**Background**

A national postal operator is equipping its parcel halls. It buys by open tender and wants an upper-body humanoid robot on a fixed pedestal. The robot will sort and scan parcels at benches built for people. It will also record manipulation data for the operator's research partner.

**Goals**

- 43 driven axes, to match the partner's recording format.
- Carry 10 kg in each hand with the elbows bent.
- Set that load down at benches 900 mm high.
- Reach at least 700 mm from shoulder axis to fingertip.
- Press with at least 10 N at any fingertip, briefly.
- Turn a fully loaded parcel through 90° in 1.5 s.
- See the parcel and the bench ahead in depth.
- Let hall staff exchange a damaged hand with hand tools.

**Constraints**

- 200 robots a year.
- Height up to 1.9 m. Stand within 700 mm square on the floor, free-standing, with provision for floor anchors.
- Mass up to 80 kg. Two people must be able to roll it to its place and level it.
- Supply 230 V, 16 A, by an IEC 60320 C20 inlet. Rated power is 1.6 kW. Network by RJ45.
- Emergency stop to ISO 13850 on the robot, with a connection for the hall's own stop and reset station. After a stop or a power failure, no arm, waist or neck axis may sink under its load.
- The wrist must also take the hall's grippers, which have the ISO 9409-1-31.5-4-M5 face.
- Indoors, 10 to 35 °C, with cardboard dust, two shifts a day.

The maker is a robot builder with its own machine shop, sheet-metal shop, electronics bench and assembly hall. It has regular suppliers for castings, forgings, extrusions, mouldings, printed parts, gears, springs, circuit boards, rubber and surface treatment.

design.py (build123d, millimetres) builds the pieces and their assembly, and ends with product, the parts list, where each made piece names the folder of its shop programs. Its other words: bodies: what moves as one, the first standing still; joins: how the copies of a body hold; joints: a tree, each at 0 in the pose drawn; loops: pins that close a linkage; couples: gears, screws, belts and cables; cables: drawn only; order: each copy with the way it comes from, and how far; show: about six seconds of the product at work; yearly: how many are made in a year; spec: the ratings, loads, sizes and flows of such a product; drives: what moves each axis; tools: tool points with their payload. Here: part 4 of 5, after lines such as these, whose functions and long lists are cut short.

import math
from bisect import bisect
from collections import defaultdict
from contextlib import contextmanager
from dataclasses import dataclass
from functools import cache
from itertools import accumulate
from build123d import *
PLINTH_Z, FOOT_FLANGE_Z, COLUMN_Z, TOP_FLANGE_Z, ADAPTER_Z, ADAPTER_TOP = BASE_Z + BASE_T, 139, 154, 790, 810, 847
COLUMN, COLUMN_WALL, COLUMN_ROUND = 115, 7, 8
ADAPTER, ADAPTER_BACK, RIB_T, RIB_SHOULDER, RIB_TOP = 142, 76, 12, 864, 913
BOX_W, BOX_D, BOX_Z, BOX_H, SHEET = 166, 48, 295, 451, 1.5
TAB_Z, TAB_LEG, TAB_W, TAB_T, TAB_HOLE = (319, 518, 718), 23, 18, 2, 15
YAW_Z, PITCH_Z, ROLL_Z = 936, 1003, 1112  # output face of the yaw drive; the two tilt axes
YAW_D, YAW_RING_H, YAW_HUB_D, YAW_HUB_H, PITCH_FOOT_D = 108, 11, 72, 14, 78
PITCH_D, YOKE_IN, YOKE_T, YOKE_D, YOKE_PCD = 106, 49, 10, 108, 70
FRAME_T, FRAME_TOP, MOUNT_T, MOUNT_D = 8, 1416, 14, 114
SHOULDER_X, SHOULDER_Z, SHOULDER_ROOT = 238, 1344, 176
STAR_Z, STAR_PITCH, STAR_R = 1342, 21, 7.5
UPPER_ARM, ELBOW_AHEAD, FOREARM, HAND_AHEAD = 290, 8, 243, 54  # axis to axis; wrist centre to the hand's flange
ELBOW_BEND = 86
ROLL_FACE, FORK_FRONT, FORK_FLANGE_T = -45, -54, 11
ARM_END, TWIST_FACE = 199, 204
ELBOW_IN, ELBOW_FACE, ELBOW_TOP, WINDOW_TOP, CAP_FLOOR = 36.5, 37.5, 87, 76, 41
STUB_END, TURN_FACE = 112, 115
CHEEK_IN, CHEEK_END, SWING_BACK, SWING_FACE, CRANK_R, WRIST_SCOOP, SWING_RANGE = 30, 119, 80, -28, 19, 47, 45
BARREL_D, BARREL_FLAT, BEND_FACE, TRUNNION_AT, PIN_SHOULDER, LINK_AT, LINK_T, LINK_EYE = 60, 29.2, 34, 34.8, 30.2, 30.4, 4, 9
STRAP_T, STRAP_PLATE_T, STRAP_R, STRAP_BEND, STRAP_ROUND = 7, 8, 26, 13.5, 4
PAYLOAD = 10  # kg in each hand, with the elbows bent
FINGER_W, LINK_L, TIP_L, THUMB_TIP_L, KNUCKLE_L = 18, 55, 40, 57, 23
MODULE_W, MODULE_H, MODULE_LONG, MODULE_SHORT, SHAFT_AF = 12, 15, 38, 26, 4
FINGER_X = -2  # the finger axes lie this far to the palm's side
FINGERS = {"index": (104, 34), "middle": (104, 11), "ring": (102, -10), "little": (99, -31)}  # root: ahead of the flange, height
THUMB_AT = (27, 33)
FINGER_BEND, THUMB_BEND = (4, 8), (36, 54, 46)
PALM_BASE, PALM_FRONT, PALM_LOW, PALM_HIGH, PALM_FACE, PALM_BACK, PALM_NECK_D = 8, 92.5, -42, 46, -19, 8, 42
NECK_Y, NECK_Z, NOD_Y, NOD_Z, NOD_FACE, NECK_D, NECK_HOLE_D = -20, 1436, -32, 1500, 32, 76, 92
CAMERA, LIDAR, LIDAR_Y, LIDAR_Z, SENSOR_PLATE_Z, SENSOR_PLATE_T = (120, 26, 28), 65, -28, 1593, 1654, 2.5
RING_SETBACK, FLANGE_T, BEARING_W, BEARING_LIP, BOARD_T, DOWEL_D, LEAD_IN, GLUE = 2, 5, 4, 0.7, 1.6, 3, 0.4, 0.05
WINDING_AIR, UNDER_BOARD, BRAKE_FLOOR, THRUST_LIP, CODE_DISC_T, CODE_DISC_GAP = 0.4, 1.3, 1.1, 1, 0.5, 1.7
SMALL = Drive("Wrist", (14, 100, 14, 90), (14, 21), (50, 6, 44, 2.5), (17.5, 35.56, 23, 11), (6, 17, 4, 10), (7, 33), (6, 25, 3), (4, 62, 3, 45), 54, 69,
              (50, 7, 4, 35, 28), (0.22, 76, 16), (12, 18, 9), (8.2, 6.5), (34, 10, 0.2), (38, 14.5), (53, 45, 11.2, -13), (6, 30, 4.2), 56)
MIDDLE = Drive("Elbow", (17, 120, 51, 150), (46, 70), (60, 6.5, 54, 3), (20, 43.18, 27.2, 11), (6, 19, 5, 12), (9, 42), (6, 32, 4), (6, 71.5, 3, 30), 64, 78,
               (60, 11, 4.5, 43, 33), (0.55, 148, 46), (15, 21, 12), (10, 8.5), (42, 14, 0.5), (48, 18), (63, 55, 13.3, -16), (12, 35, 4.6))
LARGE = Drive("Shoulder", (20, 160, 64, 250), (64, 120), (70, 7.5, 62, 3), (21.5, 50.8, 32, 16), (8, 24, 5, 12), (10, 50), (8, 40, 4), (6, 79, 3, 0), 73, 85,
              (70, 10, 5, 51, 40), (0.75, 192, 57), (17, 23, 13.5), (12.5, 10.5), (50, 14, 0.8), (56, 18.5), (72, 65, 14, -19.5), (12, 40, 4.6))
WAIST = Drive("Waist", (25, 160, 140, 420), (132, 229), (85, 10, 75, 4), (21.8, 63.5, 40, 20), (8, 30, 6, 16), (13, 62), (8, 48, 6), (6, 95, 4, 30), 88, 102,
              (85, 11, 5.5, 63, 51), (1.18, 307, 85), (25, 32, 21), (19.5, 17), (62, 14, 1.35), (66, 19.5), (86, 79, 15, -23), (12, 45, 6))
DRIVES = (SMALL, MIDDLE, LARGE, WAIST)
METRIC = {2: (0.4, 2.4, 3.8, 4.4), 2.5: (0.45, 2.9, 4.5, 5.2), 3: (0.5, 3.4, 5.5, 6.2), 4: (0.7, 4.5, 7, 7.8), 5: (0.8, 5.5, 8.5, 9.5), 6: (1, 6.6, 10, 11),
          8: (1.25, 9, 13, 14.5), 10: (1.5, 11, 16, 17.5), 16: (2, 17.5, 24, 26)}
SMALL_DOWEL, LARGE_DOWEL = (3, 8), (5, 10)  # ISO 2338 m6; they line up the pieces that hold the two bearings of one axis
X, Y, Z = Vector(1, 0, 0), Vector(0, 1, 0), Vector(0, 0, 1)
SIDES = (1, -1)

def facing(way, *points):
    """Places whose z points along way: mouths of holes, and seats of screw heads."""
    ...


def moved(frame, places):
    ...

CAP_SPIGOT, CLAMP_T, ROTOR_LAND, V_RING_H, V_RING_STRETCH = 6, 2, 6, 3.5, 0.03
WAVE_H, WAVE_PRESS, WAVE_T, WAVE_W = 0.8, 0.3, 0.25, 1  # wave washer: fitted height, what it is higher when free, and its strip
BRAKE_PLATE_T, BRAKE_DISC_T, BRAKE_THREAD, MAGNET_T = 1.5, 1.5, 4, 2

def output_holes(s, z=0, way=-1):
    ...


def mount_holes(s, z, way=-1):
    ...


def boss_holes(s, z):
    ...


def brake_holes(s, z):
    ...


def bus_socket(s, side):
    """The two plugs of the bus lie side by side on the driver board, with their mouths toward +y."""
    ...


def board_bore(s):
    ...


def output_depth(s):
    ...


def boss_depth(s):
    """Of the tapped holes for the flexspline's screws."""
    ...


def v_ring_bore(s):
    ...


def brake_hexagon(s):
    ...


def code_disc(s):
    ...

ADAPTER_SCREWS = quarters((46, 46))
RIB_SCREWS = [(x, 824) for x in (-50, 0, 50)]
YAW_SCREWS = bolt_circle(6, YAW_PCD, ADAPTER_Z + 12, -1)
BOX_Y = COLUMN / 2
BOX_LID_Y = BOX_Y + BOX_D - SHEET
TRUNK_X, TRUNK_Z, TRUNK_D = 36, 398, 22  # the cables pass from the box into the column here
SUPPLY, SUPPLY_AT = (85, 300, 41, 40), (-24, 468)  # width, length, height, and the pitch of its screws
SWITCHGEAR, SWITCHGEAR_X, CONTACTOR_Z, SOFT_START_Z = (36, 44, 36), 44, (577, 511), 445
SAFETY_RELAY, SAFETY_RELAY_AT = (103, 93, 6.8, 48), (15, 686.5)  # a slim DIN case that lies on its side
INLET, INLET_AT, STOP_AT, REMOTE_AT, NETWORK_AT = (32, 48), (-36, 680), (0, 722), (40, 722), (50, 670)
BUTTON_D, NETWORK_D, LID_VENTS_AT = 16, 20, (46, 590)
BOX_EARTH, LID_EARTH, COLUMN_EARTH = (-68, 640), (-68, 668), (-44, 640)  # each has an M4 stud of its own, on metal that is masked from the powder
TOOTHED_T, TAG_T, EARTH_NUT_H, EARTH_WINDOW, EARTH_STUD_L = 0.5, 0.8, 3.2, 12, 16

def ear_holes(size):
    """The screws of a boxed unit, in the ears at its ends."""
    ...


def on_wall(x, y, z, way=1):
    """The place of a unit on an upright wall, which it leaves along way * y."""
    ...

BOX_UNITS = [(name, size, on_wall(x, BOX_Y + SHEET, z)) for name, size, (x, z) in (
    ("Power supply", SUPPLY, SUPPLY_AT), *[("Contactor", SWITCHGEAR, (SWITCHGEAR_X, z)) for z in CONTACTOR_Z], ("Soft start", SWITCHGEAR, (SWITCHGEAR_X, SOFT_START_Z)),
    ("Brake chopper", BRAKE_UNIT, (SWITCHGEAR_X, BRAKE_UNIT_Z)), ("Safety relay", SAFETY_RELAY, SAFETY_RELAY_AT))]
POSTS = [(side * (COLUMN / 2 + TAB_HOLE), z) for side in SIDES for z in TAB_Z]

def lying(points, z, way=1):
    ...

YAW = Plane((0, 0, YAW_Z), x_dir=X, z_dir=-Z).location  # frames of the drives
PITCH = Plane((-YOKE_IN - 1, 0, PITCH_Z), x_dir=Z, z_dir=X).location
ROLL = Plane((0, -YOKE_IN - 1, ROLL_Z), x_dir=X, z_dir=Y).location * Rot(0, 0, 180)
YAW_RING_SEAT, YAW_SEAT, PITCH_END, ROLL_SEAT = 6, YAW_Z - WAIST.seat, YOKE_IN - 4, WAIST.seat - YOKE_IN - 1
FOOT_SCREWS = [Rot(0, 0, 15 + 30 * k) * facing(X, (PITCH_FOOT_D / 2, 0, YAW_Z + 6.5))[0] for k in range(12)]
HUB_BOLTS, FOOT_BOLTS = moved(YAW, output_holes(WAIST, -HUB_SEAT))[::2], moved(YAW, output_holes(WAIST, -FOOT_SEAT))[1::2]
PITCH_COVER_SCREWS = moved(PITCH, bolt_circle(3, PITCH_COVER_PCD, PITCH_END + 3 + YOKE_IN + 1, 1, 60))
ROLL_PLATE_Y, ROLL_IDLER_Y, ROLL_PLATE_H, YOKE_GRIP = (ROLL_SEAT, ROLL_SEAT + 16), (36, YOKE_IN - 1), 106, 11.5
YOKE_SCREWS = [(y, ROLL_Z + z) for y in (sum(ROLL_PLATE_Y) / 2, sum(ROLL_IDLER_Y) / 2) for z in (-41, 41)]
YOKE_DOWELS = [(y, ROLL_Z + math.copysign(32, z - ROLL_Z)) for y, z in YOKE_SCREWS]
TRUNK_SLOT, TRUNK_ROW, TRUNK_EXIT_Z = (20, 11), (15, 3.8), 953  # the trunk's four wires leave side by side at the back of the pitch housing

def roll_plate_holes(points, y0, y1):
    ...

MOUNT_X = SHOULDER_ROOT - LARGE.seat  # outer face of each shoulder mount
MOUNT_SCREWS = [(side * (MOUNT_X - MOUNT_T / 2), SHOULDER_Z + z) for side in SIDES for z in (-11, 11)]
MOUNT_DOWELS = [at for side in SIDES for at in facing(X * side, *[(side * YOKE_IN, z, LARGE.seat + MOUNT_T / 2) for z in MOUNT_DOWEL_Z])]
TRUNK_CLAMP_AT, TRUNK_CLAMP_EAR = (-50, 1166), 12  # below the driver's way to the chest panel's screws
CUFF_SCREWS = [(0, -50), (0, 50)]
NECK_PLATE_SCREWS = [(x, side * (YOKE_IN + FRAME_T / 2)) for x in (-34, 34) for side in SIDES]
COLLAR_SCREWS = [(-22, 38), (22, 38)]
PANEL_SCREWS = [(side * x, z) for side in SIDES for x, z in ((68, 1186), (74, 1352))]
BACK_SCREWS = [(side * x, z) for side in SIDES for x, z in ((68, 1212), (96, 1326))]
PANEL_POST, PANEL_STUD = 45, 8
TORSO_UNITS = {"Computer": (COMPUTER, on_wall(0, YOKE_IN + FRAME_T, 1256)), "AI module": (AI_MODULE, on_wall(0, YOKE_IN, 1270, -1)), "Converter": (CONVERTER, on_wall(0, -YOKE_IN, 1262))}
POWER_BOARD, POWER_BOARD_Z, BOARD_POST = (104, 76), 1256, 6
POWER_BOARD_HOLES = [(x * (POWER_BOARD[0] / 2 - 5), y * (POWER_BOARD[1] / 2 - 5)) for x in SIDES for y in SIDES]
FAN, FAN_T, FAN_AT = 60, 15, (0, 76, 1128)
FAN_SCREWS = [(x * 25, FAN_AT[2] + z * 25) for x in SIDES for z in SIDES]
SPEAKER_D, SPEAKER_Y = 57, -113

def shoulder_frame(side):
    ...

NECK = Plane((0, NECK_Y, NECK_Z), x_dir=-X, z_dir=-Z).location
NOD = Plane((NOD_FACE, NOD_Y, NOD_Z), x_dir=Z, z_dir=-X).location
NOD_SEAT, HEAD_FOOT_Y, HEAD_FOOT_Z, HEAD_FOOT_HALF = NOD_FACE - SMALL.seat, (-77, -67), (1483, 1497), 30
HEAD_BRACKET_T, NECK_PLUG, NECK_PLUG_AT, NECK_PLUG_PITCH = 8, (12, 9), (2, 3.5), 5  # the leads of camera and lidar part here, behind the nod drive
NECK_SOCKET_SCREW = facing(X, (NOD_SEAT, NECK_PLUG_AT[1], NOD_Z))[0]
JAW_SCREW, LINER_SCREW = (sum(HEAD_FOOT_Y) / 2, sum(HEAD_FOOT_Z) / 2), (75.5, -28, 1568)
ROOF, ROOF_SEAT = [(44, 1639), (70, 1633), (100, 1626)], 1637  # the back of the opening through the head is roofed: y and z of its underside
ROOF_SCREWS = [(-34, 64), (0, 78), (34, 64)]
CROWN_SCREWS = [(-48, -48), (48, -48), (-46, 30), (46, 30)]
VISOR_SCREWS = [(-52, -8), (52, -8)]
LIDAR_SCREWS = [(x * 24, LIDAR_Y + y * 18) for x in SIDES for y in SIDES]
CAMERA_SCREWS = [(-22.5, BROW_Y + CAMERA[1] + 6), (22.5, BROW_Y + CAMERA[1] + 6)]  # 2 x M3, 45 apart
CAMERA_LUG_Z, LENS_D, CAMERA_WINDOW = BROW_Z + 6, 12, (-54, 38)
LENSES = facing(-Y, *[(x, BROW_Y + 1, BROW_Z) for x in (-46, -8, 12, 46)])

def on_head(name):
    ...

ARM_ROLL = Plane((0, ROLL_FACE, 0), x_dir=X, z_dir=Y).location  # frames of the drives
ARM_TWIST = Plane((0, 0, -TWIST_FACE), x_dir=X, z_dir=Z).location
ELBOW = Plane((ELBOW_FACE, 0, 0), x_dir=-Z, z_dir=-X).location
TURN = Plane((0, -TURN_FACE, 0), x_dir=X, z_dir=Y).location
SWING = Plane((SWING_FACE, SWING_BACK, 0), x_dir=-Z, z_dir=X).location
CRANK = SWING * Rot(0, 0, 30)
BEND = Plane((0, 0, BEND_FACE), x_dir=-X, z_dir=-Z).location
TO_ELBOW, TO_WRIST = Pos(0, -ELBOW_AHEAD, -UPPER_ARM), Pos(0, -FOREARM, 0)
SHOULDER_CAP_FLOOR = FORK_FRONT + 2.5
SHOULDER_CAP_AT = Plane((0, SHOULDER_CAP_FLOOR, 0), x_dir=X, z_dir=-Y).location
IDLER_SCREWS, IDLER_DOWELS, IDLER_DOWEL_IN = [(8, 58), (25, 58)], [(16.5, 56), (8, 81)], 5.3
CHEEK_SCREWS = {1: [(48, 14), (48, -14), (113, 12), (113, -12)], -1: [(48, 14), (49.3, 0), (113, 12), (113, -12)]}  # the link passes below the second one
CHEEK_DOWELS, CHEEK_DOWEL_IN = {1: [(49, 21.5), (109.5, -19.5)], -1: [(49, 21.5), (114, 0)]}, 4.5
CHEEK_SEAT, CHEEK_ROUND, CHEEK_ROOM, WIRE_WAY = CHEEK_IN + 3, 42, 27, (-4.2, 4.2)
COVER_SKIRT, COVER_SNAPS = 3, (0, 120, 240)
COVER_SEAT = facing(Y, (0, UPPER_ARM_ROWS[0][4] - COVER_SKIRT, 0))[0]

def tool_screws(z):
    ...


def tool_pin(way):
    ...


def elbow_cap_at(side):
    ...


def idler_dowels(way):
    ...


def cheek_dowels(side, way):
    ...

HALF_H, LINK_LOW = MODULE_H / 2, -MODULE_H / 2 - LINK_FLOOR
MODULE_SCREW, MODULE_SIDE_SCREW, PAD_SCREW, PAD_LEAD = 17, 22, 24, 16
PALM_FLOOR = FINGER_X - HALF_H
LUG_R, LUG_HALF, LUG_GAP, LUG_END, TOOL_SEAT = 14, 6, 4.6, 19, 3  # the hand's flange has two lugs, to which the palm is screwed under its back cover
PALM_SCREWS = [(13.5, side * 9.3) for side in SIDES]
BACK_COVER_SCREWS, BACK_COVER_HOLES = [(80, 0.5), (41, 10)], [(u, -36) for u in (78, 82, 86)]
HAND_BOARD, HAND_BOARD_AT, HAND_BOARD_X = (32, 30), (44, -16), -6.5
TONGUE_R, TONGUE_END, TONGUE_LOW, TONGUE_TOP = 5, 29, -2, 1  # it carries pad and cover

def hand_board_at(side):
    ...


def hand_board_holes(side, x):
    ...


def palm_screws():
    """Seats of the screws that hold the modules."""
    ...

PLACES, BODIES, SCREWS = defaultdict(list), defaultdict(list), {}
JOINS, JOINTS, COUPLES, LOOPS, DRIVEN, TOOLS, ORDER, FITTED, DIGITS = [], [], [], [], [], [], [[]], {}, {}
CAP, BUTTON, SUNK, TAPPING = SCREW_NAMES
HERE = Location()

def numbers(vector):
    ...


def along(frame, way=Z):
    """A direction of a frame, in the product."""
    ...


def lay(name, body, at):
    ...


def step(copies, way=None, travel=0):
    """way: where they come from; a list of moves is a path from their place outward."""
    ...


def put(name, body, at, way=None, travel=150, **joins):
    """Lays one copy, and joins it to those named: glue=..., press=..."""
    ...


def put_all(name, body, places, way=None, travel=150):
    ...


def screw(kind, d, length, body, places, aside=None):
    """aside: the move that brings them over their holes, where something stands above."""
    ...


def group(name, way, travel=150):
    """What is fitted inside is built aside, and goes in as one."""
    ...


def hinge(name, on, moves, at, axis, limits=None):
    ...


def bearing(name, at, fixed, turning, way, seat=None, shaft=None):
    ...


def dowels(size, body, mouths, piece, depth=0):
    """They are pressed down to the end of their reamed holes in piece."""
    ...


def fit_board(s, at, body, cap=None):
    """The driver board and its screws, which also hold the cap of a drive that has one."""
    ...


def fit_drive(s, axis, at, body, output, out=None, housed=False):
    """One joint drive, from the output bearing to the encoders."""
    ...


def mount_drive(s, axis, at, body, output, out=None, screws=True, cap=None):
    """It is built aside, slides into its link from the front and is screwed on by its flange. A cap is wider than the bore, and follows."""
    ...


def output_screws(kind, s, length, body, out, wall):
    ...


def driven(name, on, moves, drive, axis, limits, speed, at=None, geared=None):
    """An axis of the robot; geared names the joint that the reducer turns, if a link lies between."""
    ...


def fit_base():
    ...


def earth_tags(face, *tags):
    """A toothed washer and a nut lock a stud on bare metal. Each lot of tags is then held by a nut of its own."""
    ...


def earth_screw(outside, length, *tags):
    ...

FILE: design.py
def fit_box():
    middle, floor = BOX_Z + BOX_H / 2, BOX_Y + SHEET
    for side in SIDES:
        put_all("Box tab", "stand", [Pos(side * COLUMN / 2, BOX_Y, z) * (Rot(180, 0, 0) if side > 0 else Rot(0, 0, 180)) for z in TAB_Z], X * side)
        screw(CAP, 4, 8, "stand", facing(X * side, *[(side * (COLUMN / 2 + TAB_T), BOX_Y - TAB_HOLE, z) for z in TAB_Z]))
    put("Box", "stand", Pos(0, BOX_Y, middle), Y)
    put_all("Box standoff", "stand", facing(Y, *[(x, floor, z) for x, z in POSTS]), Y)
    screw(CAP, 4, 10, "stand", facing(-Y, *[(x, BOX_Y - TAB_T, z) for x, z in POSTS]))
    put("Grommet", "stand", on_wall(TRUNK_X, floor, TRUNK_Z), Y, press="Box-1")
    earth_screw(on_wall(BOX_EARTH[0], BOX_Y, BOX_EARTH[1], -1), 16, 1, 3)
    bare = on_wall(COLUMN_EARTH[0], BOX_Y, COLUMN_EARTH[1])
    put("Earth stud", "stand", bare * Pos(0, 0, EARTH_STUD_L - COLUMN_WALL), Y, 30)
    earth_tags(bare, 1)
    for name, size, at in BOX_UNITS:
        put(name, "stand", at, Y)
        screw(CAP, 4, 10, "stand", moved(at, ear_holes(size)))
    with group("box lid", Y):
        lid = put("Box lid", "stand", on_wall(0, BOX_LID_Y, middle))
        put("Mains inlet", "stand", on_wall(INLET_AT[0], BOX_LID_Y + SHEET, INLET_AT[1]), Y, snap=lid)
        for name, nut, (x, z) in (("Stop button", "Stop button nut", STOP_AT), ("Remote socket", "Remote socket nut", REMOTE_AT), ("Network socket", "Network socket nut", NETWORK_AT)):
            put(name, "stand", on_wall(x, BOX_LID_Y + SHEET, z), Y)
            put(nut, "stand", on_wall(x, BOX_LID_Y, z, -1), -Y)
        earth_screw(on_wall(LID_EARTH[0], BOX_LID_Y + SHEET, LID_EARTH[1]), 12, 1)
    screw(BUTTON, 4, 10, "stand", facing(Y, *[(x, BOX_LID_Y + SHEET, z) for x, z in POSTS]))


# ---------------------------------------------------------------- waist and torso
def fit_waist():
    with group("waist mount", Z):
        put("Waist adapter", "stand", Pos(0, 0, ADAPTER_Z))
        put("Yaw housing", "stand", Pos(0, 0, ADAPTER_TOP), Z)
        screw(CAP, 4, 35, "stand", YAW_SCREWS)
        put("Waist rib", "stand", on_wall(0, ADAPTER_BACK, ADAPTER_Z), Y)
        screw(CAP, 6, 16, "stand", facing(Y, *[(x, ADAPTER_BACK + RIB_T - 6, z) for x, z in RIB_SCREWS]))
    screw(CAP, 8, 30, "stand", lying(ADAPTER_SCREWS, ADAPTER_TOP - 20))
    driven("waist yaw", "stand", "pelvis", mount_drive(WAIST, "waist yaw", YAW, "stand", "pelvis", screws=False), Z, (-90, 90), 120)
    put("Yaw ring", "stand", Pos(0, 0, YAW_SEAT + FLANGE_T), Z)
    screw(CAP, 4, 20, "stand", moved(YAW, mount_holes(WAIST, WAIST.seat - FLANGE_T - YAW_RING_SEAT)))
    put("Yaw hub", "pelvis", Pos(0, 0, YAW_Z), Z)
    screw(CAP, 6, 16, "pelvis", HUB_BOLTS)

    on_pitch, on_roll = Pos(0, 0, PITCH_Z), Pos(0, 0, ROLL_Z)
    housing = put("Pitch housing", "pelvis", on_pitch, Z)
    screw(CAP, 6, 30, "pelvis", FOOT_BOLTS)
    screw(SUNK, 4, 8, "pelvis", FOOT_SCREWS)
    put("Trunk bush", "pelvis", on_wall(0, YAW_HUB_D / 2 + 0.2, TRUNK_EXIT_Z), Y, press=housing)
    driven("waist pitch", "pelvis", "yoke", mount_drive(WAIST, "waist pitch", PITCH, "pelvis", "yoke"), X, (-15, 45), 90, on_pitch)
    put("Pitch cover", "pelvis", PITCH * Pos(0, 0, PITCH_END + YOKE_IN + 1), X)
    screw(SUNK, 3, 10, "pelvis", PITCH_COVER_SCREWS)
    put("Yoke drive cheek", "yoke", on_pitch, -X)
    output_screws(BUTTON, WAIST, 12, "yoke", PITCH, 4)
    for name, span in (("Roll plate", ROLL_PLATE_Y), ("Roll idler plate", ROLL_IDLER_Y)):
        with group(name.lower(), X):
            dowels(LARGE_DOWEL, "yoke", moved(on_roll, roll_plate_holes(YOKE_DOWELS, *span)), put(name, "yoke", on_roll))
    with group("yoke idler cheek", X):
        bearing_in("Yoke idler cheek", "yoke", on_pitch, "Idler bearing", facing(X, (YOKE_IN, 0, PITCH_Z))[0], "pelvis", -X)
    for side in SIDES:
        screw(CAP, 5, 16, "yoke", facing(X * side, *[(side * (YOKE_IN + 4.5), y, z) for y, z in YOKE_SCREWS]))
    driven("waist roll", "yoke", "torso", mount_drive(WAIST, "waist roll", ROLL, "yoke", "torso"), Y, (-20, 20), 90, on_roll)


def bearing_in(piece, body, at, name, seat, turning, way):
    return bearing(name, seat, body, turning, way, put(piece, body, at))


def fit_unit(name):
    size, at = TORSO_UNITS[name]
    put(name, "torso", at, along(at))
    screw(CAP, 4, 8, "torso", moved(at, ear_holes(size)))


def fit_torso():
    on_roll, outside = Pos(0, 0, ROLL_Z), YOKE_IN + FRAME_T
    with group("front frame", -Y):
        put("Front frame", "torso", on_roll)
        fit_unit("Converter")
        posts = lambda off: facing(-Y, *[(x, -outside - off, POWER_BOARD_Z + z) for x, z in POWER_BOARD_HOLES])
        put_all("Board spacer", "torso", posts(0), -Y)
        put("Power board", "torso", on_wall(0, -outside - BOARD_POST, POWER_BOARD_Z, -1), -Y)
        screw(CAP, 3, 14, "torso", posts(BOARD_POST + BOARD_T))
    output_screws(CAP, WAIST, 16, "torso", ROLL, FRAME_T - 1)
    for side, hand in HANDS.items():
        with group(f"{hand} shoulder mount", Y):
            dowels(LARGE_DOWEL, "torso", moved(shoulder_frame(side), MOUNT_DOWELS), put("Shoulder mount", "torso", shoulder_frame(side)))
    with group("back frame", Y):
        bearing_in("Back frame", "torso", on_roll, "Idler bearing", facing(Y, (0, YOKE_IN, ROLL_Z))[0], "yoke", -Y)
        fit_unit("AI module")
        fit_unit("Computer")
    for way in SIDES:
        screw(SUNK, 5, 16, "torso", facing(Y * way, *[(x, way * outside, z) for x, z in MOUNT_SCREWS]))
    clamp = on_wall(TRUNK_CLAMP_AT[0], outside, TRUNK_CLAMP_AT[1])
    put("Trunk clamp", "torso", clamp, Y)
    screw(CAP, 4, 12, "torso", [clamp * Pos(0, TRUNK_CLAMP_EAR, TRUNK_ROW[1] + 2)])
    for side, hand in HANDS.items():  # their plugs are reached before the shells go on
        name, shoulder, pitch = f"{hand} shoulder pitch", f"{hand} shoulder", shoulder_frame(side)
        driven(name, "torso", shoulder, mount_drive(LARGE, name, pitch, "torso", shoulder, pitch * fork_clock(side)), X, (-170, 60), 180, shoulder_at(side))
    put("Neck plate", "torso", Pos(0, 0, FRAME_TOP), Z)
    screw(SUNK, 4, 16, "torso", lying(NECK_PLATE_SCREWS, FRAME_TOP + FRAME_T))
    driven("neck yaw", "torso", "neck", mount_drive(SMALL, "neck yaw", NECK, "torso", "neck"), Z, (-80, 80), 180)

    with group("front cover", -Y, 200):
        shell = put("Front shell", "torso", HERE)
        panel = put("Chest panel", "torso", HERE, -Y, glue=shell)
        put("Speaker", "torso", facing(-Y, (0, SPEAKER_Y, STAR_Z))[0], Y, glue=panel)
        put_all("Panel standoff", "torso", facing(Y, *[(x, -outside - PANEL_POST, z) for x, z in PANEL_SCREWS]), Y, 60)
    screw(CAP, 3, 14, "torso", facing(Y, *[(x, -YOKE_IN, z) for x, z in PANEL_SCREWS]))
    with group("back shell", Y, 200):
        put("Back shell", "torso", HERE)
        put("Fan", "torso", on_wall(*FAN_AT), -Y)
        screw(TAPPING, 3.5, 22, "torso", facing(-Y, *[(x, FAN_AT[1], z) for x, z in FAN_SCREWS]))
    screw(CAP, 4, 10, "torso", facing(Y, *[(x, outside + 3, z) for x, z in BACK_SCREWS]))
    put("Collar", "torso", HERE, Z)
    screw(CAP, 3, 10, "torso", lying(COLLAR_SCREWS, FRAME_TOP + FRAME_T + 3))


# ---------------------------------------------------------------- head
def fit_crown():
    top = SENSOR_PLATE_Z + SENSOR_PLATE_T
    put("Crown", "head", on_head("Crown"))
    step([lay("Camera", "head", HERE), lay("Camera window", "head", HERE), *[lay("Camera lens", "head", at) for at in LENSES]], -Y, 80)
    screw(TAPPING, 2.9, 9.5, "head", lying(CAMERA_SCREWS, CAMERA_LUG_Z - 3, -1))
    with group("sensor plate", -Z):
        put("Sensor plate", "head", Pos(0, 0, SENSOR_PLATE_Z))
        put("Lidar", "head", HERE, -Z)
        screw(CAP, 3, 8, "head", lying(LIDAR_SCREWS, top))
    screw(TAPPING, 2.9, 9.5, "head", lying(CROWN_SCREWS, SENSOR_PLATE_Z, -1))
    put("Visor", "head", on_head("Visor"), -Z)
    screw(CAP, 3, 8, "head", lying(VISOR_SCREWS, SENSOR_PLATE_Z - 5, -1))


def fit_head():
    put("Neck bracket", "neck", Pos(0, NECK_Y, NECK_Z), Z)
    output_screws(CAP, SMALL, 12, "neck", NECK, 6)
    with group("head bracket", -X):
        put("Head bracket", "head", Pos(0, NOD_Y, NOD_Z))
        drive = mount_drive(SMALL, "nod", NOD, "head", "neck", cap="Nod cap")
        neck_socket = put("Neck socket", "head", HERE, Y, 30)
        screw(CAP, 3, 12, "head", [NECK_SOCKET_SCREW])
    driven("nod", "neck", "head", drive, X, (-20, 45), 180, Pos(0, NOD_Y, NOD_Z))
    output_screws(SUNK, SMALL, 12, "neck", NOD, 6)
    with group("head", -Y, 250):
        put("Jaw", "head", on_head("Jaw"))
        put("Liner", "head", on_head("Liner"), Z * 0.8 - Y * 0.6, 200)
        for side in SIDES:
            screw(TAPPING, 2.2, 6.5, "head", facing(X * side, (side * LINER_SCREW[0], *LINER_SCREW[1:])))
        with group("crown", Z):
            fit_crown()
        screw(CAP, 3, 20, "head", lying(ROOF_SCREWS, ROOF_SEAT, -1))
    for side in SIDES:
        screw(BUTTON, 4, 12, "head", facing(X * side, (side * (HEAD_FOOT_HALF + 4), *JAW_SCREW)))
    put("Neck plug", "head", HERE, [Z * 10, Y * 120], press=neck_socket)


# ---------------------------------------------------------------- hand
BACKWARD = Rot(0, 0, 180)  # a module whose case points to the fingertip


def bent(frame, angle):
    return frame * Rot(-angle, 0, 0)


def module(kind, at, body, out, output, way):
    pair = [lay(f"{kind} finger module", body, at), lay(f"{kind} finger module output", output, out)]
    step(pair, way, 40)
    return pair


def pin(body, at, fork, pair):
    put("Finger shaft", body, at, along(at, X), 30, press=[fork, pair[1]])


def finger_axis(name, on, moves, at, pair, limits, peak):
    hinge(name, on, moves, at, -along(at, X), limits)
    DRIVEN.append({"joint": name, "by": pair, "rated": peak / 2, "peak": peak, "speed": 400, "brake": False})


def fit_tip(name, link, at, kind, pair, angle):
    tip = f"{name} tip"
    with group(tip, along(at, Y), 60):
        fork = put("Tip link", tip, at)
        put(f"{kind} pad", tip, at, -along(at))
        screw(SUNK, 2, 6, tip, moved(at, facing(Z, (0, PAD_SCREW, TONGUE_TOP))))
        put(f"{kind} cover", tip, at, along(at), glue=fork)
    pin(tip, at, fork, pair)
    finger_axis(tip, link, tip, at, pair, (-angle, 100 - angle), 0.7)


def floor_screws(body, at, *ys):
    screw(SUNK, 2, 5, body, moved(at, facing(-Z, *[(0, y, LINK_LOW) for y in ys])))


def fit_finger(name, palm, root):
    """Middle, ring and little finger: the root's module lies in the palm."""
    link, at = f"{name} link", bent(root, FINGER_BEND[0])
    joint = at * Pos(0, LINK_L, 0)
    tip = bent(joint, FINGER_BEND[1])
    fork = put("Finger link", link, at)
    pair = module("Long", joint, link, tip, f"{name} tip", along(at))
    floor_screws(link, at, LINK_L - MODULE_SCREW)
    fit_tip(name, link, tip, "Fingertip", pair, FINGER_BEND[1])
    put("Link cover", link, at, along(at), glue=fork)
    pair = module("Long", root, palm, at, link, -along(root, Y))
    pin(link, at, fork, pair)
    DIGITS[name] = (root, at, tip)
    finger_axis(f"{name} root", palm, link, root, pair, (-FINGER_BEND[0], 100 - FINGER_BEND[0]), 1.4)


def fit_digit(name, palm, base, root_turn, angles, limits, kind, cover):
    """Index finger and thumb: a knuckle on the palm's module, and a link with two more."""
    knuckle, link, turned = f"{name} knuckle", f"{name} link", bent(base, angles[0])
    root = turned * Pos(0, KNUCKLE_L, 0) * Rot(0, root_turn, 0)
    at = bent(root, angles[1])
    joint = at * Pos(0, LINK_L, 0)
    tip = bent(joint, angles[2])
    channel = put("Twin link", link, at)
    root_pair = module("Short", at * BACKWARD, link, root, knuckle, along(at))
    tip_pair = module("Short", joint, link, tip, f"{name} tip", along(at))
    floor_screws(link, at, MODULE_SCREW, LINK_L - MODULE_SCREW)
    fit_tip(name, link, tip, kind, tip_pair, angles[2])
    put(cover, link, at, along(at), glue=channel)
    fork = put("Knuckle", knuckle, turned, -along(root, Y), 40)
    pin(knuckle, root, fork, root_pair)
    base_pair = module("Short", base, palm, turned, knuckle, -along(turned, Y))
    pin(knuckle, turned, fork, base_pair)
    DIGITS[name] = (turned, at, tip)
    finger_axis(f"{name} {'turn' if angles[0] else 'spread'}", palm, knuckle, base, base_pair, [end - angles[0] for end in limits[0]], 1.4)
    finger_axis(f"{name} root", knuckle, link, root, root_pair, [end - angles[1] for end in limits[1]], 1.4)


def fit_palm(side, hand, at):
    palm, back, own = f"{hand} hand", along(at, X * side), lambda x, y, z: (side * x, y, z)
    put(f"{hand.title()} palm", palm, at)
    for finger, (u, z) in FINGERS.items():
        root = at * Plane((side * FINGER_X, -u, z), x_dir=Z * side, z_dir=X * side).location
        with group(f"{hand} {finger}", back, 60):
            if finger == "index":
                fit_digit(f"{hand} index", palm, root * Pos(0, -KNUCKLE_L, 0) * Rot(0, 90, 0), -90, (0, *FINGER_BEND), ((-15, 15), (0, 100)), "Fingertip", "Link cover")
            else:
                fit_finger(f"{hand} {finger}", palm, root)
    with group(f"{hand} thumb", [back * 3, along(at) * 90]):
        base = at * Plane((side * FINGER_X, -THUMB_AT[0], THUMB_AT[1]), x_dir=Y * side, z_dir=X * side).location
        fit_digit(f"{hand} thumb", palm, base, 90 * side, THUMB_BEND, ((0, 100), (-60, 90)), "Thumb tip", "Thumb cover")
    screw(CAP, 2, 5, palm, moved(at, facing(X * -side, *[own(*p) for p in palm_screws()])))
    posts = lambda x: moved(at, hand_board_holes(side, x))
    put_all("Hand board spacer", palm, posts(PALM_FLOOR), back)
    put("Hand board", palm, at * hand_board_at(side), back)
    screw(CAP, 2, 8, palm, posts(HAND_BOARD_X + BOARD_T))


def fit_hand(side, hand, at):
    """Its flange goes on the wrist first. The palm is then pushed onto the lugs, so that a hand comes off by its back cover and two screws."""
    palm, back, own, flange = f"{hand} hand", along(at, X * side), lambda x, y, z: (side * x, y, z), at * on_wall(0, 0, 0, -1)
    with group(f"{hand} hand flange", along(flange)):
        dowels(LARGE_DOWEL, palm, moved(flange, tool_pin(-1)), put("Hand flange", palm, flange))
    screw(CAP, 5, 10, palm, moved(flange, tool_screws(TOOL_SEAT)))
    with group(palm, along(flange)):
        fit_palm(side, hand, at)
    screw(CAP, 4, 20, palm, moved(at, facing(X * side, *[own(LUG_HALF, -u, z) for u, z in PALM_SCREWS])))
    put(f"{hand.title()} back cover", palm, at, back)
    screw(TAPPING, 2.2, 9.5, palm, moved(at, facing(X * -side, *[own(PALM_BACK - 4, -u, z) for u, z in BACK_COVER_SCREWS])))
    TOOLS.append({"on": f"{hand.title()} palm-1", "at": numbers((at * Pos(side * PALM_FACE, -60, 0)).position), "payload_kg": PAYLOAD})


# ---------------------------------------------------------------- arm
def shoulder_at(side):
    return Pos(side * SHOULDER_X, 0, SHOULDER_Z)


def fork_clock(side):
    """The mirrored fork has its dowels on the other side."""
    return Rot(0, 0, 0 if side > 0 else 135)


def forearm_at(side):
    """The frame of the elbow housing."""
    return shoulder_at(side) * TO_ELBOW * Rot(90 - ELBOW_BEND, 0, 0)

def fit_wrist(side, hand):
    at, forearm, barrel, palm = forearm_at(side) * TO_WRIST, f"{hand} forearm", f"{hand} wrist", f"{hand} hand"
    crank, link, across = f"{hand} swing crank", f"{hand} swing link", along(at, X)
    swing = mount_drive(SMALL, f"{hand} wrist swing", at * SWING, forearm, crank, at * CRANK)
    sleeve = lambda body, y, piece: put("Pin sleeve", body, at * facing(-X, (-PIN_SHOULDER, y, -CRANK_R))[0], -X, 20, press=piece)
    with group(crank, -X):
        sleeve(crank, SWING_BACK, put("Swing crank", crank, at * SWING))
    output_screws(SUNK, SMALL, 8, crank, at * CRANK, SWING_FACE + PIN_SHOULDER)

    def cheek(name, way):
        with group(f"{hand} {name.lower()}", X * way):
            _, ring = bearing_in(name, forearm, at, "Trunnion bearing", at * facing(X * way, (way * TRUNNION_AT, 0, 0))[0], barrel, X * -way)
        screw(CAP, 2.5, 8, forearm, moved(at, facing(X * way, *[(way * CHEEK_SEAT, y, z) for y, z in CHEEK_SCREWS[way]])))
        return ring

    rings = [cheek("Board cheek", 1)]
    with group(f"{hand} wrist", [-X * 10.5, along(at, -Y) * 120]):
        body = put("Wrist barrel", barrel, at)
        sleeve(barrel, 0, body)
        bend = fit_drive(SMALL, f"{hand} wrist bend", at * BEND, barrel, palm, housed=True)
        fit_board(SMALL, at * BEND, barrel, "Barrel cap")
        put("Wrist strap", palm, at, [along(at) * 4, along(at, -Y) * 100])
        output_screws(SUNK, SMALL, 12, palm, at * BEND, STRAP_T - 1)
    with group(link, -X):
        eye = at * Plane((-LINK_AT - LINK_T, 0, -CRANK_R), x_dir=Y, z_dir=X).location
        bar = put("Swing link", link, eye)
        for y in (0, SWING_BACK):
            put("Link bush", link, eye * Pos(y, 0, 0), -X, 20, press=bar)
    rings.append(cheek("Link cheek", -1))
    JOINS.extend([ring, body, "press"] for ring in rings)
    fit_hand(side, hand, at * Pos(0, -HAND_AHEAD, 0))
    hinge(crank, forearm, crank, at * SWING, across)
    hinge(link, crank, link, at * Pos(-LINK_AT, SWING_BACK, -CRANK_R), across)
    LOOPS.append({"between": [link, barrel], "at": numbers((at * Pos(-LINK_AT, 0, -CRANK_R)).position), "axis": numbers(across)})
    driven(f"{hand} wrist swing", forearm, barrel, swing, across, (-SWING_RANGE, SWING_RANGE), 240, at, crank)
    driven(f"{hand} wrist bend", barrel, palm, bend, along(at), (-90, 90), 240, at)


def fit_arm(side, hand):
    shoulder, upper, fork, elbow, forearm = (f"{hand} {link}" for link in ("shoulder", "upper arm", "elbow fork", "elbow", "forearm"))
    at, low, out = shoulder_at(side), forearm_at(side), X * side
    on_elbow, clock = at * TO_ELBOW, fork_clock(side)
    with group(f"{hand} cuff", out):
        cuff = put(f"{hand.title()} cuff", "torso", HERE)
        put("Cuff dish", "torso", Rot(0, 0, 90 - 90 * side), -out, 80, glue=cuff)
    screw(CAP, 3, 10, "torso", facing(out, *[(side * (MOUNT_X + 4), y, SHOULDER_Z + z) for y, z in CUFF_SCREWS]))
    cheek = put(f"{hand.title()} shoulder fork", shoulder, at, out)
    output_screws(CAP, LARGE, 12, shoulder, shoulder_frame(side), 5.5)

    with group(f"{hand} arm", Y, 650):
        arm = put("Upper arm", upper, at)
        driven(f"{hand} shoulder roll", shoulder, upper, mount_drive(LARGE, f"{hand} shoulder roll", at * ARM_ROLL, upper, shoulder, at * ARM_ROLL * clock), Y * -side, (-10, 150), 180, at)
        arm_socket = put("Arm socket", shoulder, at * ARM_ROLL, -Y, 30, press=FITTED[f"{hand} shoulder roll"]["flange"])
        put("Shoulder cover", upper, at * COVER_SEAT * Pos(0, 0, COVER_SKIRT), Y, snap=arm)
        driven(f"{hand} arm twist", upper, fork, mount_drive(MIDDLE, f"{hand} arm twist", at * ARM_TWIST, upper, fork), Z, (-120, 120), 180)
        put("Arm seam ring", upper, at * Pos(0, 0, -ARM_END), -Z)
        body = put("Elbow fork", fork, on_elbow, -Z)
        output_screws(CAP, MIDDLE, 12, fork, at * ARM_TWIST, 6)
        with group(elbow, -X):
            put("Elbow housing", elbow, low)
            driven(elbow, fork, elbow, mount_drive(MIDDLE, elbow, low * ELBOW, elbow, fork, on_elbow * ELBOW), -X, (-ELBOW_BEND, 130 - ELBOW_BEND), 180, on_elbow)
            driven(f"{hand} forearm twist", elbow, forearm, mount_drive(SMALL, f"{hand} forearm twist", low * TURN, elbow, forearm), along(low, -Y), (-120, 120), 240)
            put("Forearm seam ring", elbow, low * facing(Y, (0, -STUB_END, 0))[0], along(low, -Y))
        output_screws(BUTTON, MIDDLE, 10, fork, on_elbow * ELBOW, CAP_FLOOR - ELBOW_FACE)
        dowels(SMALL_DOWEL, fork, moved(on_elbow, idler_dowels(-1)), body, IDLER_DOWEL_IN)
        with group(f"{hand} elbow cheek", -X):
            idler = put("Elbow cheek", fork, on_elbow)
            put("Elbow journal", fork, on_elbow * facing(-X, (-ELBOW_IN, 0, 0))[0], X, press=idler)
        screw(SUNK, 4, 10, fork, moved(on_elbow, facing(-X, *[(-CAP_FLOOR, y, z) for y, z in IDLER_SCREWS])))
        put("Elbow drive cap", fork, on_elbow * elbow_cap_at(1), X, snap=body)
        put("Elbow idler cap", fork, on_elbow * elbow_cap_at(-1), -X, snap=idler)
        with group(forearm, along(low, -Y)):
            mouths = [mouth for way in SIDES for mouth in cheek_dowels(way, way)]
            dowels(SMALL_DOWEL, forearm, moved(low * TO_WRIST, mouths), put("Forearm", forearm, low * TO_WRIST), CHEEK_DOWEL_IN)
        output_screws(CAP, SMALL, 12, forearm, low * TURN, 6)
        fit_wrist(side, hand)
    output_screws(BUTTON, LARGE, 16, shoulder, at * ARM_ROLL, ROLL_FACE - SHOULDER_CAP_FLOOR)
    put("Arm plug", shoulder, at * ARM_ROLL, -Y, 30, press=arm_socket)
    put(f"{hand.title()} shoulder cap", shoulder, at * SHOULDER_CAP_AT, -Y, snap=cheek)


HANDS = {1: "left", -1: "right"}
fit_base()
fit_box()
fit_waist()
fit_torso()
for side, hand in HANDS.items():
    fit_arm(side, hand)
fit_head()


def placed(name, piece):
    return [at * piece for at in PLACES[name]]


# ================================================================ parts list
SILVER, BLACK, POWDER = "aluminium", "black anodised", "black paint"
AL, HARD_AL, NYLON, PLASTIC = "aluminium 6061-T6", "aluminium 7075-T6", "PA12", "ABS V0"
MADE = [
    (AL, POWDER, ["Base plate", "Foot flange", "Column", "Gusset", "Top flange"]),
    ("steel DC01", POWDER, ["Box", "Box lid", "Box tab"]),
    (AL, BLACK, ["Plinth", "Waist adapter", "Waist rib", "Yaw housing", "Left palm", "Right palm", "Hand flange", "Neck bracket", "Head bracket"]),
    (HARD_AL, BLACK, ["Yaw hub", "Pitch housing", "Pitch cover", "Yoke drive cheek", "Yoke idler cheek", "Roll plate", "Roll idler plate", "Finger link", "Twin link", "Knuckle", "Tip link"]),
    (AL, SILVER, ["Yaw ring", "Front frame", "Back frame", "Shoulder mount", "Neck plate", "Sensor plate", "Upper arm", "Forearm", "Board cheek", "Link cheek"]),
    (HARD_AL, SILVER, ["Left shoulder fork", "Right shoulder fork", "Elbow fork", "Elbow cheek", "Elbow housing", "Wrist barrel", "Wrist strap"]),
    (HARD_AL, BLACK, [f"{s.name} {part}" for s in DRIVES for part in ("gear housing", "motor housing", "rear cap")]),
    ("alloy steel 42CrMo4", "steel", [*[f"{s.name} {part}" for s in DRIVES for part in ("rotor shaft", "output tube")], "Swing crank", "Swing link"]),
    ("stainless steel 303", "stainless steel", ["Finger shaft"]),
    ("FR4", "green", [*[f"{s.name} driver board" for s in DRIVES], "Power board", "Hand board"]),
    (PLASTIC, "#aab4ba paint", ["Chest panel"]),
    (PLASTIC, "black paint", ["Front shell", "Back shell", "Collar", "Left cuff", "Right cuff"]),
    (NYLON, "#bfc1c4 paint", ["Jaw", "Visor", "Shoulder cover", "Barrel cap"]),
    (NYLON, "white paint", ["Left back cover", "Right back cover", "Link cover", "Thumb cover", "Fingertip cover", "Thumb tip cover"]),
    (NYLON, "black paint", ["Cuff dish", "Liner", "Crown", "Nod cap", "Left shoulder cap", "Right shoulder cap",
                            "Elbow drive cap", "Elbow idler cap", "Arm seam ring", "Forearm seam ring"]),
]


def thread(d, at, depth, male=False, pitch=None):
    return {"male": male, "d": d, "pitch": pitch or METRIC[d][0], "from": numbers(at.position), "to": numbers((at * Pos(0, 0, -depth)).position)}


def bought(name, material, finish, grams, threads=()):
    return {"bought": name, "material": material, "finish": finish, "grams": round(grams, 1), **({"threads": list(threads)} if threads else {})}


def bearing_rings(piece, name, grams):
    return {f"{piece} {ring} ring": bought(name, "bearing steel 100Cr6", "steel", grams * share) for ring, share in (("outer", 0.6), ("inner", 0.4))}


def drive_parts(s, number, bearing_grams, roller_grams):
    n, (size, ratio, _, grams) = s.name, s.gear
    gear, motor = f"strain wave reducer, high-torque cup set size {size}, {ratio}:1", f"frameless motor {s.motor[0]} x {s.motor[1]}, 48 V, {s.rating[0]} N m"
    roller = f"crossed roller bearing with output flange, {s.cup[3]} x {s.body - 1} x {s.ring_end}"
    tapped = [*[thread(s.output[2], at, output_depth(s)) for at in output_holes(s)], *[thread(s.boss[2], at, boss_depth(s)) for at in boss_holes(s, s.cup_floor)]]
    brake = f"spring-applied brake {s.brake[0]} x {s.brake[1]}, 24 V 5 W, {s.brake[2]} N m"
    return {f"{n} circular spline": bought(gear, "ductile iron", "steel", 0.45 * grams), f"{n} flexspline": bought(gear, "alloy steel 42CrMo4", "steel", 0.15 * grams),
            f"{n} wave generator": bought(gear, "bearing steel 100Cr6", "steel", 0.4 * grams),
            f"{n} output bearing outer ring": bought(roller, "bearing steel 100Cr6", "steel", roller_grams[0]),
            f"{n} output bearing inner ring": bought(roller, "bearing steel 100Cr6", "steel", roller_grams[1], tapped),
            f"{n} output seal": bought(f"lip seal {s.ring[1]} x {s.ring[1] + 4.5} x 2, NBR", "rubber NBR", "black rubber", 1),
            f"{n} stator": bought(motor, "steel", "copper", s.rating[1]), f"{n} rotor": bought(motor, "steel", "steel", s.rating[2]),
            f"{n} tube seal": bought(f"V-ring {v_ring_bore(s)} x {s.shaft[0] + 2.6} x {V_RING_H}, NBR", "rubber NBR", "black rubber", s.shaft[0] / 40),
            f"{n} wave washer": bought(f"wave spring washer for a bearing of {s.shaft[1]}, strip {WAVE_W} x {WAVE_T}", "spring steel", "steel", s.shaft[1] / 170) | {"flexible": True},
            f"{n} motor encoder ring": bought(f"reflective optical code disc {code_disc(s)} x {CODE_DISC_T} with index", "stainless steel 304", "chrome", s.shaft[0] / 9),
            f"{n} output encoder ring": bought(f"ring magnet {board_bore(s) - 0.8:g} x {s.tube[0]} x {MAGNET_T}, magnetised across its diameter", "steel", "blackened steel", s.tube[0] / 6),
            f"{n} brake": bought(brake, "steel", "blackened steel", s.brake[0] ** 2 * s.brake[1] / 250, [thread(2, at, BRAKE_THREAD) for at in brake_holes(s, s.brake_seat)]),
            f"{n} brake disc": bought(brake, "steel", "steel", s.brake[0] / 8),
            f"{n} brake hub": bought(f"hexagon hub {brake_hexagon(s)} of the holding brake", "steel", "steel", s.shaft[0] * s.brake[1] / 28),
            **bearing_rings(f"{n} rotor bearing", f"thin section ball bearing {number}-2RS, {s.shaft[0]} x {s.shaft[1]} x {BEARING_W}", bearing_grams)}


def finger_module(kind, grams):
    name = f"finger joint actuator, {kind.lower()}: coreless gear motor 48 V with encoder, driver and a 3.3 V sensor port, 1.4 N m"
    holes = [*facing(-Z, (0, -MODULE_SCREW, -HALF_H)), *[facing(X * side, (side * MODULE_W / 2, -MODULE_SIDE_SCREW, 0))[0] for side in SIDES]]
    return {f"{kind} finger module": bought(name, "steel", "blackened steel", grams, [thread(2, at, 4) for at in holes]), f"{kind} finger module output": bought(name, "steel", "steel", 4)}


CASTOR, DEPTH_CAMERA, STOP = "stem castor 50 mm, M10, polyurethane, 60 kg", "stereo depth camera, GMSL2 with power over its coaxial lead, 12 V 3 W", "emergency stop button 16 mm, two channels, 24 V 3 A"
REMOTE = "circular connector M12 A, 8 pins, panel, front mount, 30 V, 2 A"
DATA_CONTACTS = "keyed, for a coaxial and a shielded-pair contact of 4 mm that click in after threading, 12 V 1 A"
PAD_THREAD = [thread(2, facing(Z, (0, PAD_SCREW, TONGUE_LOW))[0], 4)]
BOUGHT = {
    "Levelling foot": bought("levelling foot M16, 82 mm base with two anchor holes", "steel", "chrome", 620, [thread(16, Pos(0, 0, PLINTH_Z - 1), PLINTH_Z - 33, True)]),
    "Foot nut": {"bought": "ISO4035 M16", "finish": "chrome"},
    "Castor stem": bought(CASTOR, "steel", "blackened steel", 45, [thread(10, Pos(0, 0, PLINTH_Z + 14), 20, True)]),
    "Castor fork": bought(CASTOR, "steel", "black paint", 75),
    "Castor wheel": bought(CASTOR, "TPU", "black plastic", 40),
    "Castor nut": {"bought": "ISO4032 M10", "finish": "blackened steel"},
    "Box standoff": bought("hexagon standoff M4 x 45, tapped through", "steel", "zinc steel", 10, [thread(4, Pos(0, 0, BOX_D - 2 * SHEET), BOX_D - 2 * SHEET)]),
    "Grommet": bought("open grommet 22", "rubber", "black rubber", 2),
    "Earth tag": bought("ring terminal M4, 2.5 mm2, for the earth wire", "copper", "tin", 0.3),
    "Toothed washer": bought("toothed washer DIN 6797 A 4.3", "spring steel", "zinc steel", 0.1),
    "Earth nut": {"bought": "ISO4032 M4", "finish": "zinc steel"},
    "Earth stud": {"bought": f"ROD M4x{EARTH_STUD_L}", "finish": "zinc steel"},
    "Safety relay": bought("slim emergency stop relay 24 V, 6.8 x 93 x 103, two channels, with monitored reset and contactor feedback, on its mounting plate", "PBT-GF30", "yellow plastic", 90),
    "Remote socket": bought(REMOTE, "brass", "nickel", 21, [thread(BUTTON_D, HERE, 15, True, 1.5)]),
    "Remote socket nut": bought("lock nut M16 x 1.5", "brass", "nickel", 2.8, [thread(BUTTON_D, Pos(0, 0, 3), 3, pitch=1.5)]),
    "Network socket": bought("RJ45 panel coupler M20, Cat 6", "PA6", "black plastic", 14, [thread(NETWORK_D, HERE, 10, True, 1.5)]),
    "Network socket nut": bought("lock nut M20 x 1.5", "PA6", "black plastic", 1.5, [thread(NETWORK_D, Pos(0, 0, 4), 4, pitch=1.5)]),
    "Trunk bush": bought("strain relief bush 20 x 11 for flat cable 15 x 3.8", "rubber", "black rubber", 1),
    "Trunk clamp": bought("clamp for flat cable 15 x 3.8, M4", "PA6", "black plastic", 1.2),
    "Pin sleeve": bought("hardened and ground sleeve 8 x 10 x 4", "bearing steel 100Cr6", "steel", 0.8),
    "Link bush": bought("self-lubricating composite plain bearing 10 x 12 x 4, PTFE lined", "phosphor bronze", "bronze", 1),
    "Arm socket": bought("in-line socket, 6 poles, keyed, 60 V 6 A a pole, with rubber collar 16", "PA6", "black plastic", 2),
    "Arm plug": bought("in-line plug, 6 poles, keyed, 60 V 6 A a pole", "PA6", "black plastic", 1),
    "Neck socket": bought(f"data socket with M3 lug, {DATA_CONTACTS}", "PA6-GF30", "black plastic", 5, [thread(3, NECK_SOCKET_SCREW * Pos(0, 0, -HEAD_BRACKET_T), 5)]),
    "Neck plug": bought(f"data plug, {DATA_CONTACTS}", "PA6-GF30", "black plastic", 3),
    **{f"Dowel {d}x{length}": {"bought": f"ISO2338 {d}x{length}"} for d, length in (SMALL_DOWEL, LARGE_DOWEL)},
    "Power supply": bought("enclosed power supply 230 V to 48 V 1600 W and 24 V 0.4 A, with fan, fuse and earth terminal", "aluminium", "aluminium", 1800),
    "Contactor": bought("contactor 60 V DC 50 A with mirror contact, 24 V coil", "PBT-GF30", "grey plastic", 130),
    "Soft start": bought("DC inrush current limiter 48 V 50 A: precharge resistor 4.7 ohm with electronic bypass", "aluminium", BLACK, 80),
    "Brake chopper": bought("brake chopper 54 V with resistor 5.6 ohm, 100 W, 500 W for 5 s", "aluminium", BLACK, 110),
    "Mains inlet": bought("IEC 60320 C20 inlet 250 V 16 A with switch, breaker and filter", "PA6-GF30", "black plastic", 60),
    "Stop button": bought(STOP, "PC", "red plastic", 22, [thread(16, HERE, 10, True, 1)]),
    "Stop button nut": bought("ring nut M16 x 1", "PA6", "black plastic", 1, [thread(16, Pos(0, 0, 4), 4, pitch=1)]),
    "Computer": bought("x86 computer with four CAN FD and two Ethernet ports, 12 V 45 W", "aluminium", BLACK, 560),
    "AI module": bought("AI computer 275 TOPS with heat sink and fan, 12 V 60 W", "aluminium", BLACK, 720),
    "Converter": bought("DC converter 48 V to 12 V 150 W", "aluminium", "aluminium", 260),
    "Panel standoff": bought("hexagon standoff M3 x 45, with a thread-forming stud", "steel", "zinc steel", 9, [thread(3, Pos(0, 0, PANEL_POST), 8), thread(3, HERE, PANEL_STUD, True, -0.5)]),
    "Board spacer": bought("spacer 6 x 3.2 x 6", "aluminium", "aluminium", 0.3),
    "Hand board spacer": bought("spacer 4 x 2.2 x 3", "aluminium", "aluminium", 0.1),
    "Fan": bought("fan 60 x 15, 12 V 2 W", "PBT-GF30", "black plastic", 35),
    "Speaker": bought("speaker 57 mm, 4 ohm 3 W", "steel", "black plastic", 45),
    "Camera": bought(DEPTH_CAMERA, "aluminium", "black paint", 105),
    "Camera window": bought(DEPTH_CAMERA, "glass", "#70757a plastic", 1),
    "Camera lens": bought(DEPTH_CAMERA, "glass", "#b4b8bc plastic", 0.3),
    "Lidar": bought("3D lidar 360 degrees, single-pair Ethernet with power on its pair, 12 V 6.5 W", "aluminium", "black paint", 265, [thread(3, at, 7) for at in lying(LIDAR_SCREWS, SENSOR_PLATE_Z)]),
    "Elbow journal": bought("composite plain bearing 68 x 70 x 3", "phosphor bronze", "bronze", 5),
    "Fingertip pad": bought("tactile fingertip sensor, 12 x 10 points, 3.3 V", "PC", "black rubber", 5, PAD_THREAD),
    "Thumb tip pad": bought("tactile thumb sensor, 12 x 10 points, 3.3 V", "PC", "black rubber", 11, PAD_THREAD),
    **bearing_rings("Idler bearing", "thin section ball bearing 6709-2RS, 45 x 55 x 6", 25),
    **bearing_rings("Trunnion bearing", "thin section ball bearing 6803-2RS, 17 x 26 x 5", 8),
    **drive_parts(SMALL, 6701, 3, (60, 48)), **drive_parts(MIDDLE, 6702, 3.6, (100, 100)), **drive_parts(LARGE, 6703, 4, (140, 150)), **drive_parts(WAIST, 6705, 7, (250, 290)),
    **finger_module("Long", 42), **finger_module("Short", 30),
    **{name: {"bought": f"{kind} {'' if kind == TAPPING else 'M'}{d}x{length}", "finish": "blackened steel"} for name, (kind, d, length) in SCREWS.items()},
}


# ================================================================ cables
# Rails
#   230 V 16 A   C20 inlet with switch, breaker and filter -> power supply; its earth goes to the stud on the box, under a nut of its own,
#                and from there by one wire each to the supply's earth terminal, the stud in the column and the stud on the lid
#   48 V 33 A    power supply -> two contactors in series -> soft start -> trunk, 4 mm2 -> power board: all 43 motors
#                the contactors close on 10 A, through the soft start's resistor; the brake chopper lies between its output and the supply's 0 V
#   48 V 3 A     power supply -> trunk, ahead of the contactor -> fuse on the power board -> converter
#   12 V 12 A    converter: computer, AI module, fan; camera and lidar take theirs from the AI module, over their data leads
#   24 V 0.4 A   the power supply's second output: safety relay and both contactor coils
# Loads
#   19 motors    a driver board behind each, chained in four branches (waist, each arm, neck) that carry 48 V and CAN from the power board;
#                each pole has 2 x 0.5 mm2 and a 12 A fuse, and one such wire in forearm and neck, where it carries 6 A at most
#                rated and peak in the phases: waist 11 and 19 A, shoulder 8 and 14 A, elbow 6 and 9 A, wrist and neck 2.5 and 4 A
#   19 brakes    an output on the joint's driver board, pulsed to 24 V; without power they hold
#   38 encoders  under each driver board: an optical head over the rotor's code disc, and a magnetic sensor beside the output's magnet
#   24 finger modules   the hand board ends the arm's branch; behind its 2 A fuse one lead runs along each finger, with 48 V and RS-485
#   10 tactile pads     each on the 3.3 V sensor port of the module at its tip
#   speaker      from the computer, through the power board
#   network      RJ45 socket in the box's lid -> trunk -> computer -> AI module
#   stop buttons two channels run through the button on the lid and, by the M12 socket, through the operator's station, which stands outside the arms' reach
#                and is not drawn; without it nothing starts. The safety relay opens both contactors: every motor stops, the brakes drop, and the computers run on
#   reset        a button on that station, in series with the mirror contacts of both contactors, so that a welded one bars the next start
#   camera, lidar       AI module -> neck drive's bore -> socket on the head bracket -> the head's plug
# The wires are PTFE singles with crimped contacts: they are threaded through the joints first, and then clicked into their plugs.
# The head comes off at its plug behind the neck, and each arm at the plug under its shoulder cap.
CABLES = []
BUS, THIN_BUS, FINGER_BUS, TRUNK, COAX = (1.4, 1.4, 1.6, 1.4, 1.4), (1.4, 1.6, 1.4), (0.8, 0.8), (3.6, 3.6, 3.6, 3.8), 2.2  # the middle one of a bus is its twisted pair
LEAST_BEND, OVER_BOARD, PLUG_MOUTH = 3.05, 2.4, 4.7  # in diameters; height of the wires over a board; from a plug's middle to its mouth


def via(body, frame, *points):
    """Corners of a route. A fourth value is the direction in which a row of wires lies side by side there."""
    return [(body, (frame * Pos(p[:3])).position, along(frame, p[3]) if p[3:] else None) for p in points]


def cable(d, *runs, finish="black rubber", radius=0):
    """One wire. Its corners are rounded to the least bend, or to radius as far as there is room."""
    bodies, spots = zip(*[corner[:2] for run in runs for corner in run])
    legs = [b - a for a, b in zip(spots, spots[1:])]
    ways = [leg.normalized() for leg in legs]
    turns = [0, *(math.radians(a.get_angle(b)) for a, b in zip(ways, ways[1:])), 0]
    wants = [max(radius, LEAST_BEND * d) * math.tan(turn / 2) for turn in turns]
    shares = [leg.length / max(a + b, leg.length) for leg, a, b in zip(legs, wants, wants[1:])]
    points = [(bodies[0], spots[0], ways[0])]
    for k, (before, after) in enumerate(zip(ways, ways[1:]), 1):
        back = wants[k] * min(shares[k - 1], shares[k])
        middle = [(spots[k] + (after - before).normalized() * back * math.tan(turns[k] / 4), (before + after).normalized())] if turns[k] > math.pi / 3 else []
        points += [(bodies[k], p, way) for p, way in [(spots[k] - before * back, before), *middle, (spots[k] + after * back, after)]]
    points += [(bodies[-1], spots[-1], ways[-1])]
    apart = [b for a, b in zip([None, *points], points) if not a or (b[1] - a[1]).length > 0.1]
    CABLES.append({"d": d, "finish": finish, "through": [[body, [round(v, 3) for v in p], numbers(way)] for body, p, way in apart]})


def abreast(wires, *runs):
    """The routes of wires that lie side by side in a flat row."""
    route = [corner for run in runs for corner in run]
    ways, across, offsets = [(b[1] - a[1]).normalized() for a, b in zip(route, route[1:])], route[0][2], []
    for (_, _, lie), before, after in zip(route, [ways[0], *ways], [*ways, ways[-1]]):
        across = across if lie is None else lie * math.copysign(1, lie.dot(across))
        across, mitre = (across - before * across.dot(before)).normalized(), before + after
        offsets.append(across - before * (across.dot(mitre) / before.dot(mitre)))
        across -= mitre * (2 * across.dot(mitre) / mitre.dot(mitre))
    shifts = [end - (d + sum(wires)) / 2 for d, end in zip(wires, accumulate(wires))]
    return [[(body, p + offset * shift) for (body, p, _), offset in zip(route, offsets)] for shift in shifts]


def row(wires, *runs, finish="black rubber", radius=0):
    for d, route in zip(wires, abreast(wires, *runs)):
        cable(d, route, finish=finish, radius=radius)


def on_drive(axis, *points):
    """Points given by x, y and the height over the top of its board."""
    drive = FITTED[axis]
    return via(drive["body"], drive["at"] * Pos(0, 0, drive["size"].rim + BOARD_T), *points)


def to_plug(axis, side, *way):
    """Into one of the two plugs of the bus, from the front of its mouth."""
    x, y = bus_socket(FITTED[axis]["size"], side)
    return on_drive(axis, *way[:-1], (x, way[-1], OVER_BOARD), (x, y + PLUG_MOUTH, 1.8, X))


def up_the_tube(axis, side, shift=0):
    """From the output through the hollow shaft, where the joint's turn is spread over its whole length."""
    return to_plug(axis, side, (side * shift, 0, OVER_BOARD, Y), 0)


def down_to_plug(axis, side, height, ahead=12):
    x, y = bus_socket(FITTED[axis]["size"], side)
    return to_plug(axis, side, (x, y + ahead, height, X), y + ahead)


def over_the_board(axis, side, *way):
    """From the notch in its edge."""
    s = FITTED[axis]["size"]
    inside = s.board[0] / 2 - 11
    return to_plug(axis, side, *way, (0, inside, OVER_BOARD), inside - 0.8 * s.board[2])


def out_of_the_slot(axis, side):
    s = FITTED[axis]["size"]
    notch, slot = s.board[0] / 2 - 1.8, s.floor + 0.9 - s.rim - BOARD_T
    return over_the_board(axis, side, (0, s.body / 2 + 3.5, slot, X), (0, notch, slot, X), (0, notch, OVER_BOARD, X))[::-1]


def terminate(axis, side):
    """The last board of a branch takes a plug with the bus's 120 ohms looped across it."""
    x, y = bus_socket(FITTED[axis]["size"], side)
    cable(0.8, on_drive(axis, *[(x + across, y + PLUG_MOUTH + out, 1.8) for across, out in ((-2.5, 0), (-2.5, 4), (2.5, 4), (2.5, 0))]))


def wire_drives():
    for drive in FITTED.values():
        s, lead = drive["size"], lambda *points: via(drive["body"], drive["at"], *points)
        for (x, y), colour in zip(((-1, 0.55), (1, 0.55), (0, -1.1)), ("red", "yellow", "blue")):  # the three phases
            cable(1.2 if s is SMALL else 1.7, lead((x, s.lead_r + y, s.rear - WINDING_AIR), (x, s.lead_r + y, s.rim)), finish=f"{colour} rubber")
        for x in SIDES:  # the brake's coil
            cable(1, lead((x, 1 - s.brake[0] / 2, s.brake_top), (x, 2 - s.back[0] / 2, s.rim)))


def in_box(*points):
    return via("stand", Pos(0, BOX_Y, 0), *points)


def in_torso(*points):
    return via("torso", HERE, *points)


def from_power_board(x, y, plug, out, *way):
    """From a plug of that height at x, y on it, out to the front, and on through points of the torso."""
    face = -YOKE_IN - FRAME_T - BOARD_POST - BOARD_T
    return in_torso((x, face - plug, POWER_BOARD_Z + y, X), (x, -out, POWER_BOARD_Z + y), *way)


SUPPLY_END, RELAY_TOP = SUPPLY_AT[1] + SUPPLY[1] / 2, SHEET + SAFETY_RELAY[2]  # all the supply's terminals are on its upper end
ALLEY_X = (SUPPLY_AT[0] + SUPPLY[0] / 2 + SWITCHGEAR_X - SWITCHGEAR[0] / 2) / 2  # between the supply and the switchgear
(FIRST_IN, FIRST_OUT), (SECOND_IN, SECOND_OUT), (SOFT_IN, SOFT_OUT) = [(z + SWITCHGEAR[1] / 2, z - SWITCHGEAR[1] / 2) for z in (*CONTACTOR_Z, SOFT_START_Z)]


def down_the_alley(height, *way):
    """From a terminal of the supply, round its corner."""
    return in_box((0, height, SUPPLY_END), (0, height, SUPPLY_END + 13), (ALLEY_X, height, SUPPLY_END + 13), *[(x, height, z) for x, z in way])

def wire_mains():
    (x, z), (inlet_x, inlet_z), lid_z = BOX_EARTH, INLET_AT, LID_EARTH[1]
    for shift, colour in ((8, "brown"), (0, "blue")):
        cable(3, in_box((inlet_x + shift, 24, inlet_z - INLET[1] / 2), (inlet_x + shift, 24, SUPPLY_END)), finish=f"{colour} rubber")
    earth = lambda *points: cable(3, in_box(*points), finish="green rubber")
    earth((inlet_x - 10, 18, inlet_z - 8), (inlet_x - 10, 5.6, inlet_z - 8), (x + 3, 5.6, z + 3.6))  # inlet
    earth((x + 4.7, 9.6, z), (x + 8, 9.6, z), (COLUMN_EARTH[0] - 8, 4.1, z), (COLUMN_EARTH[0] - 4.7, 4.1, z))  # column
    earth((x + 2, 10.4, z - 4.3), (x + 7, 10.4, z - 13), (x + 7, 10.4, SUPPLY_END))  # supply
    earth((x, 11.2, z + 4.7), (x, 11.2, lid_z + 24), (x, 42.4, lid_z + 24), (x, 42.4, lid_z + 4.7))  # lid
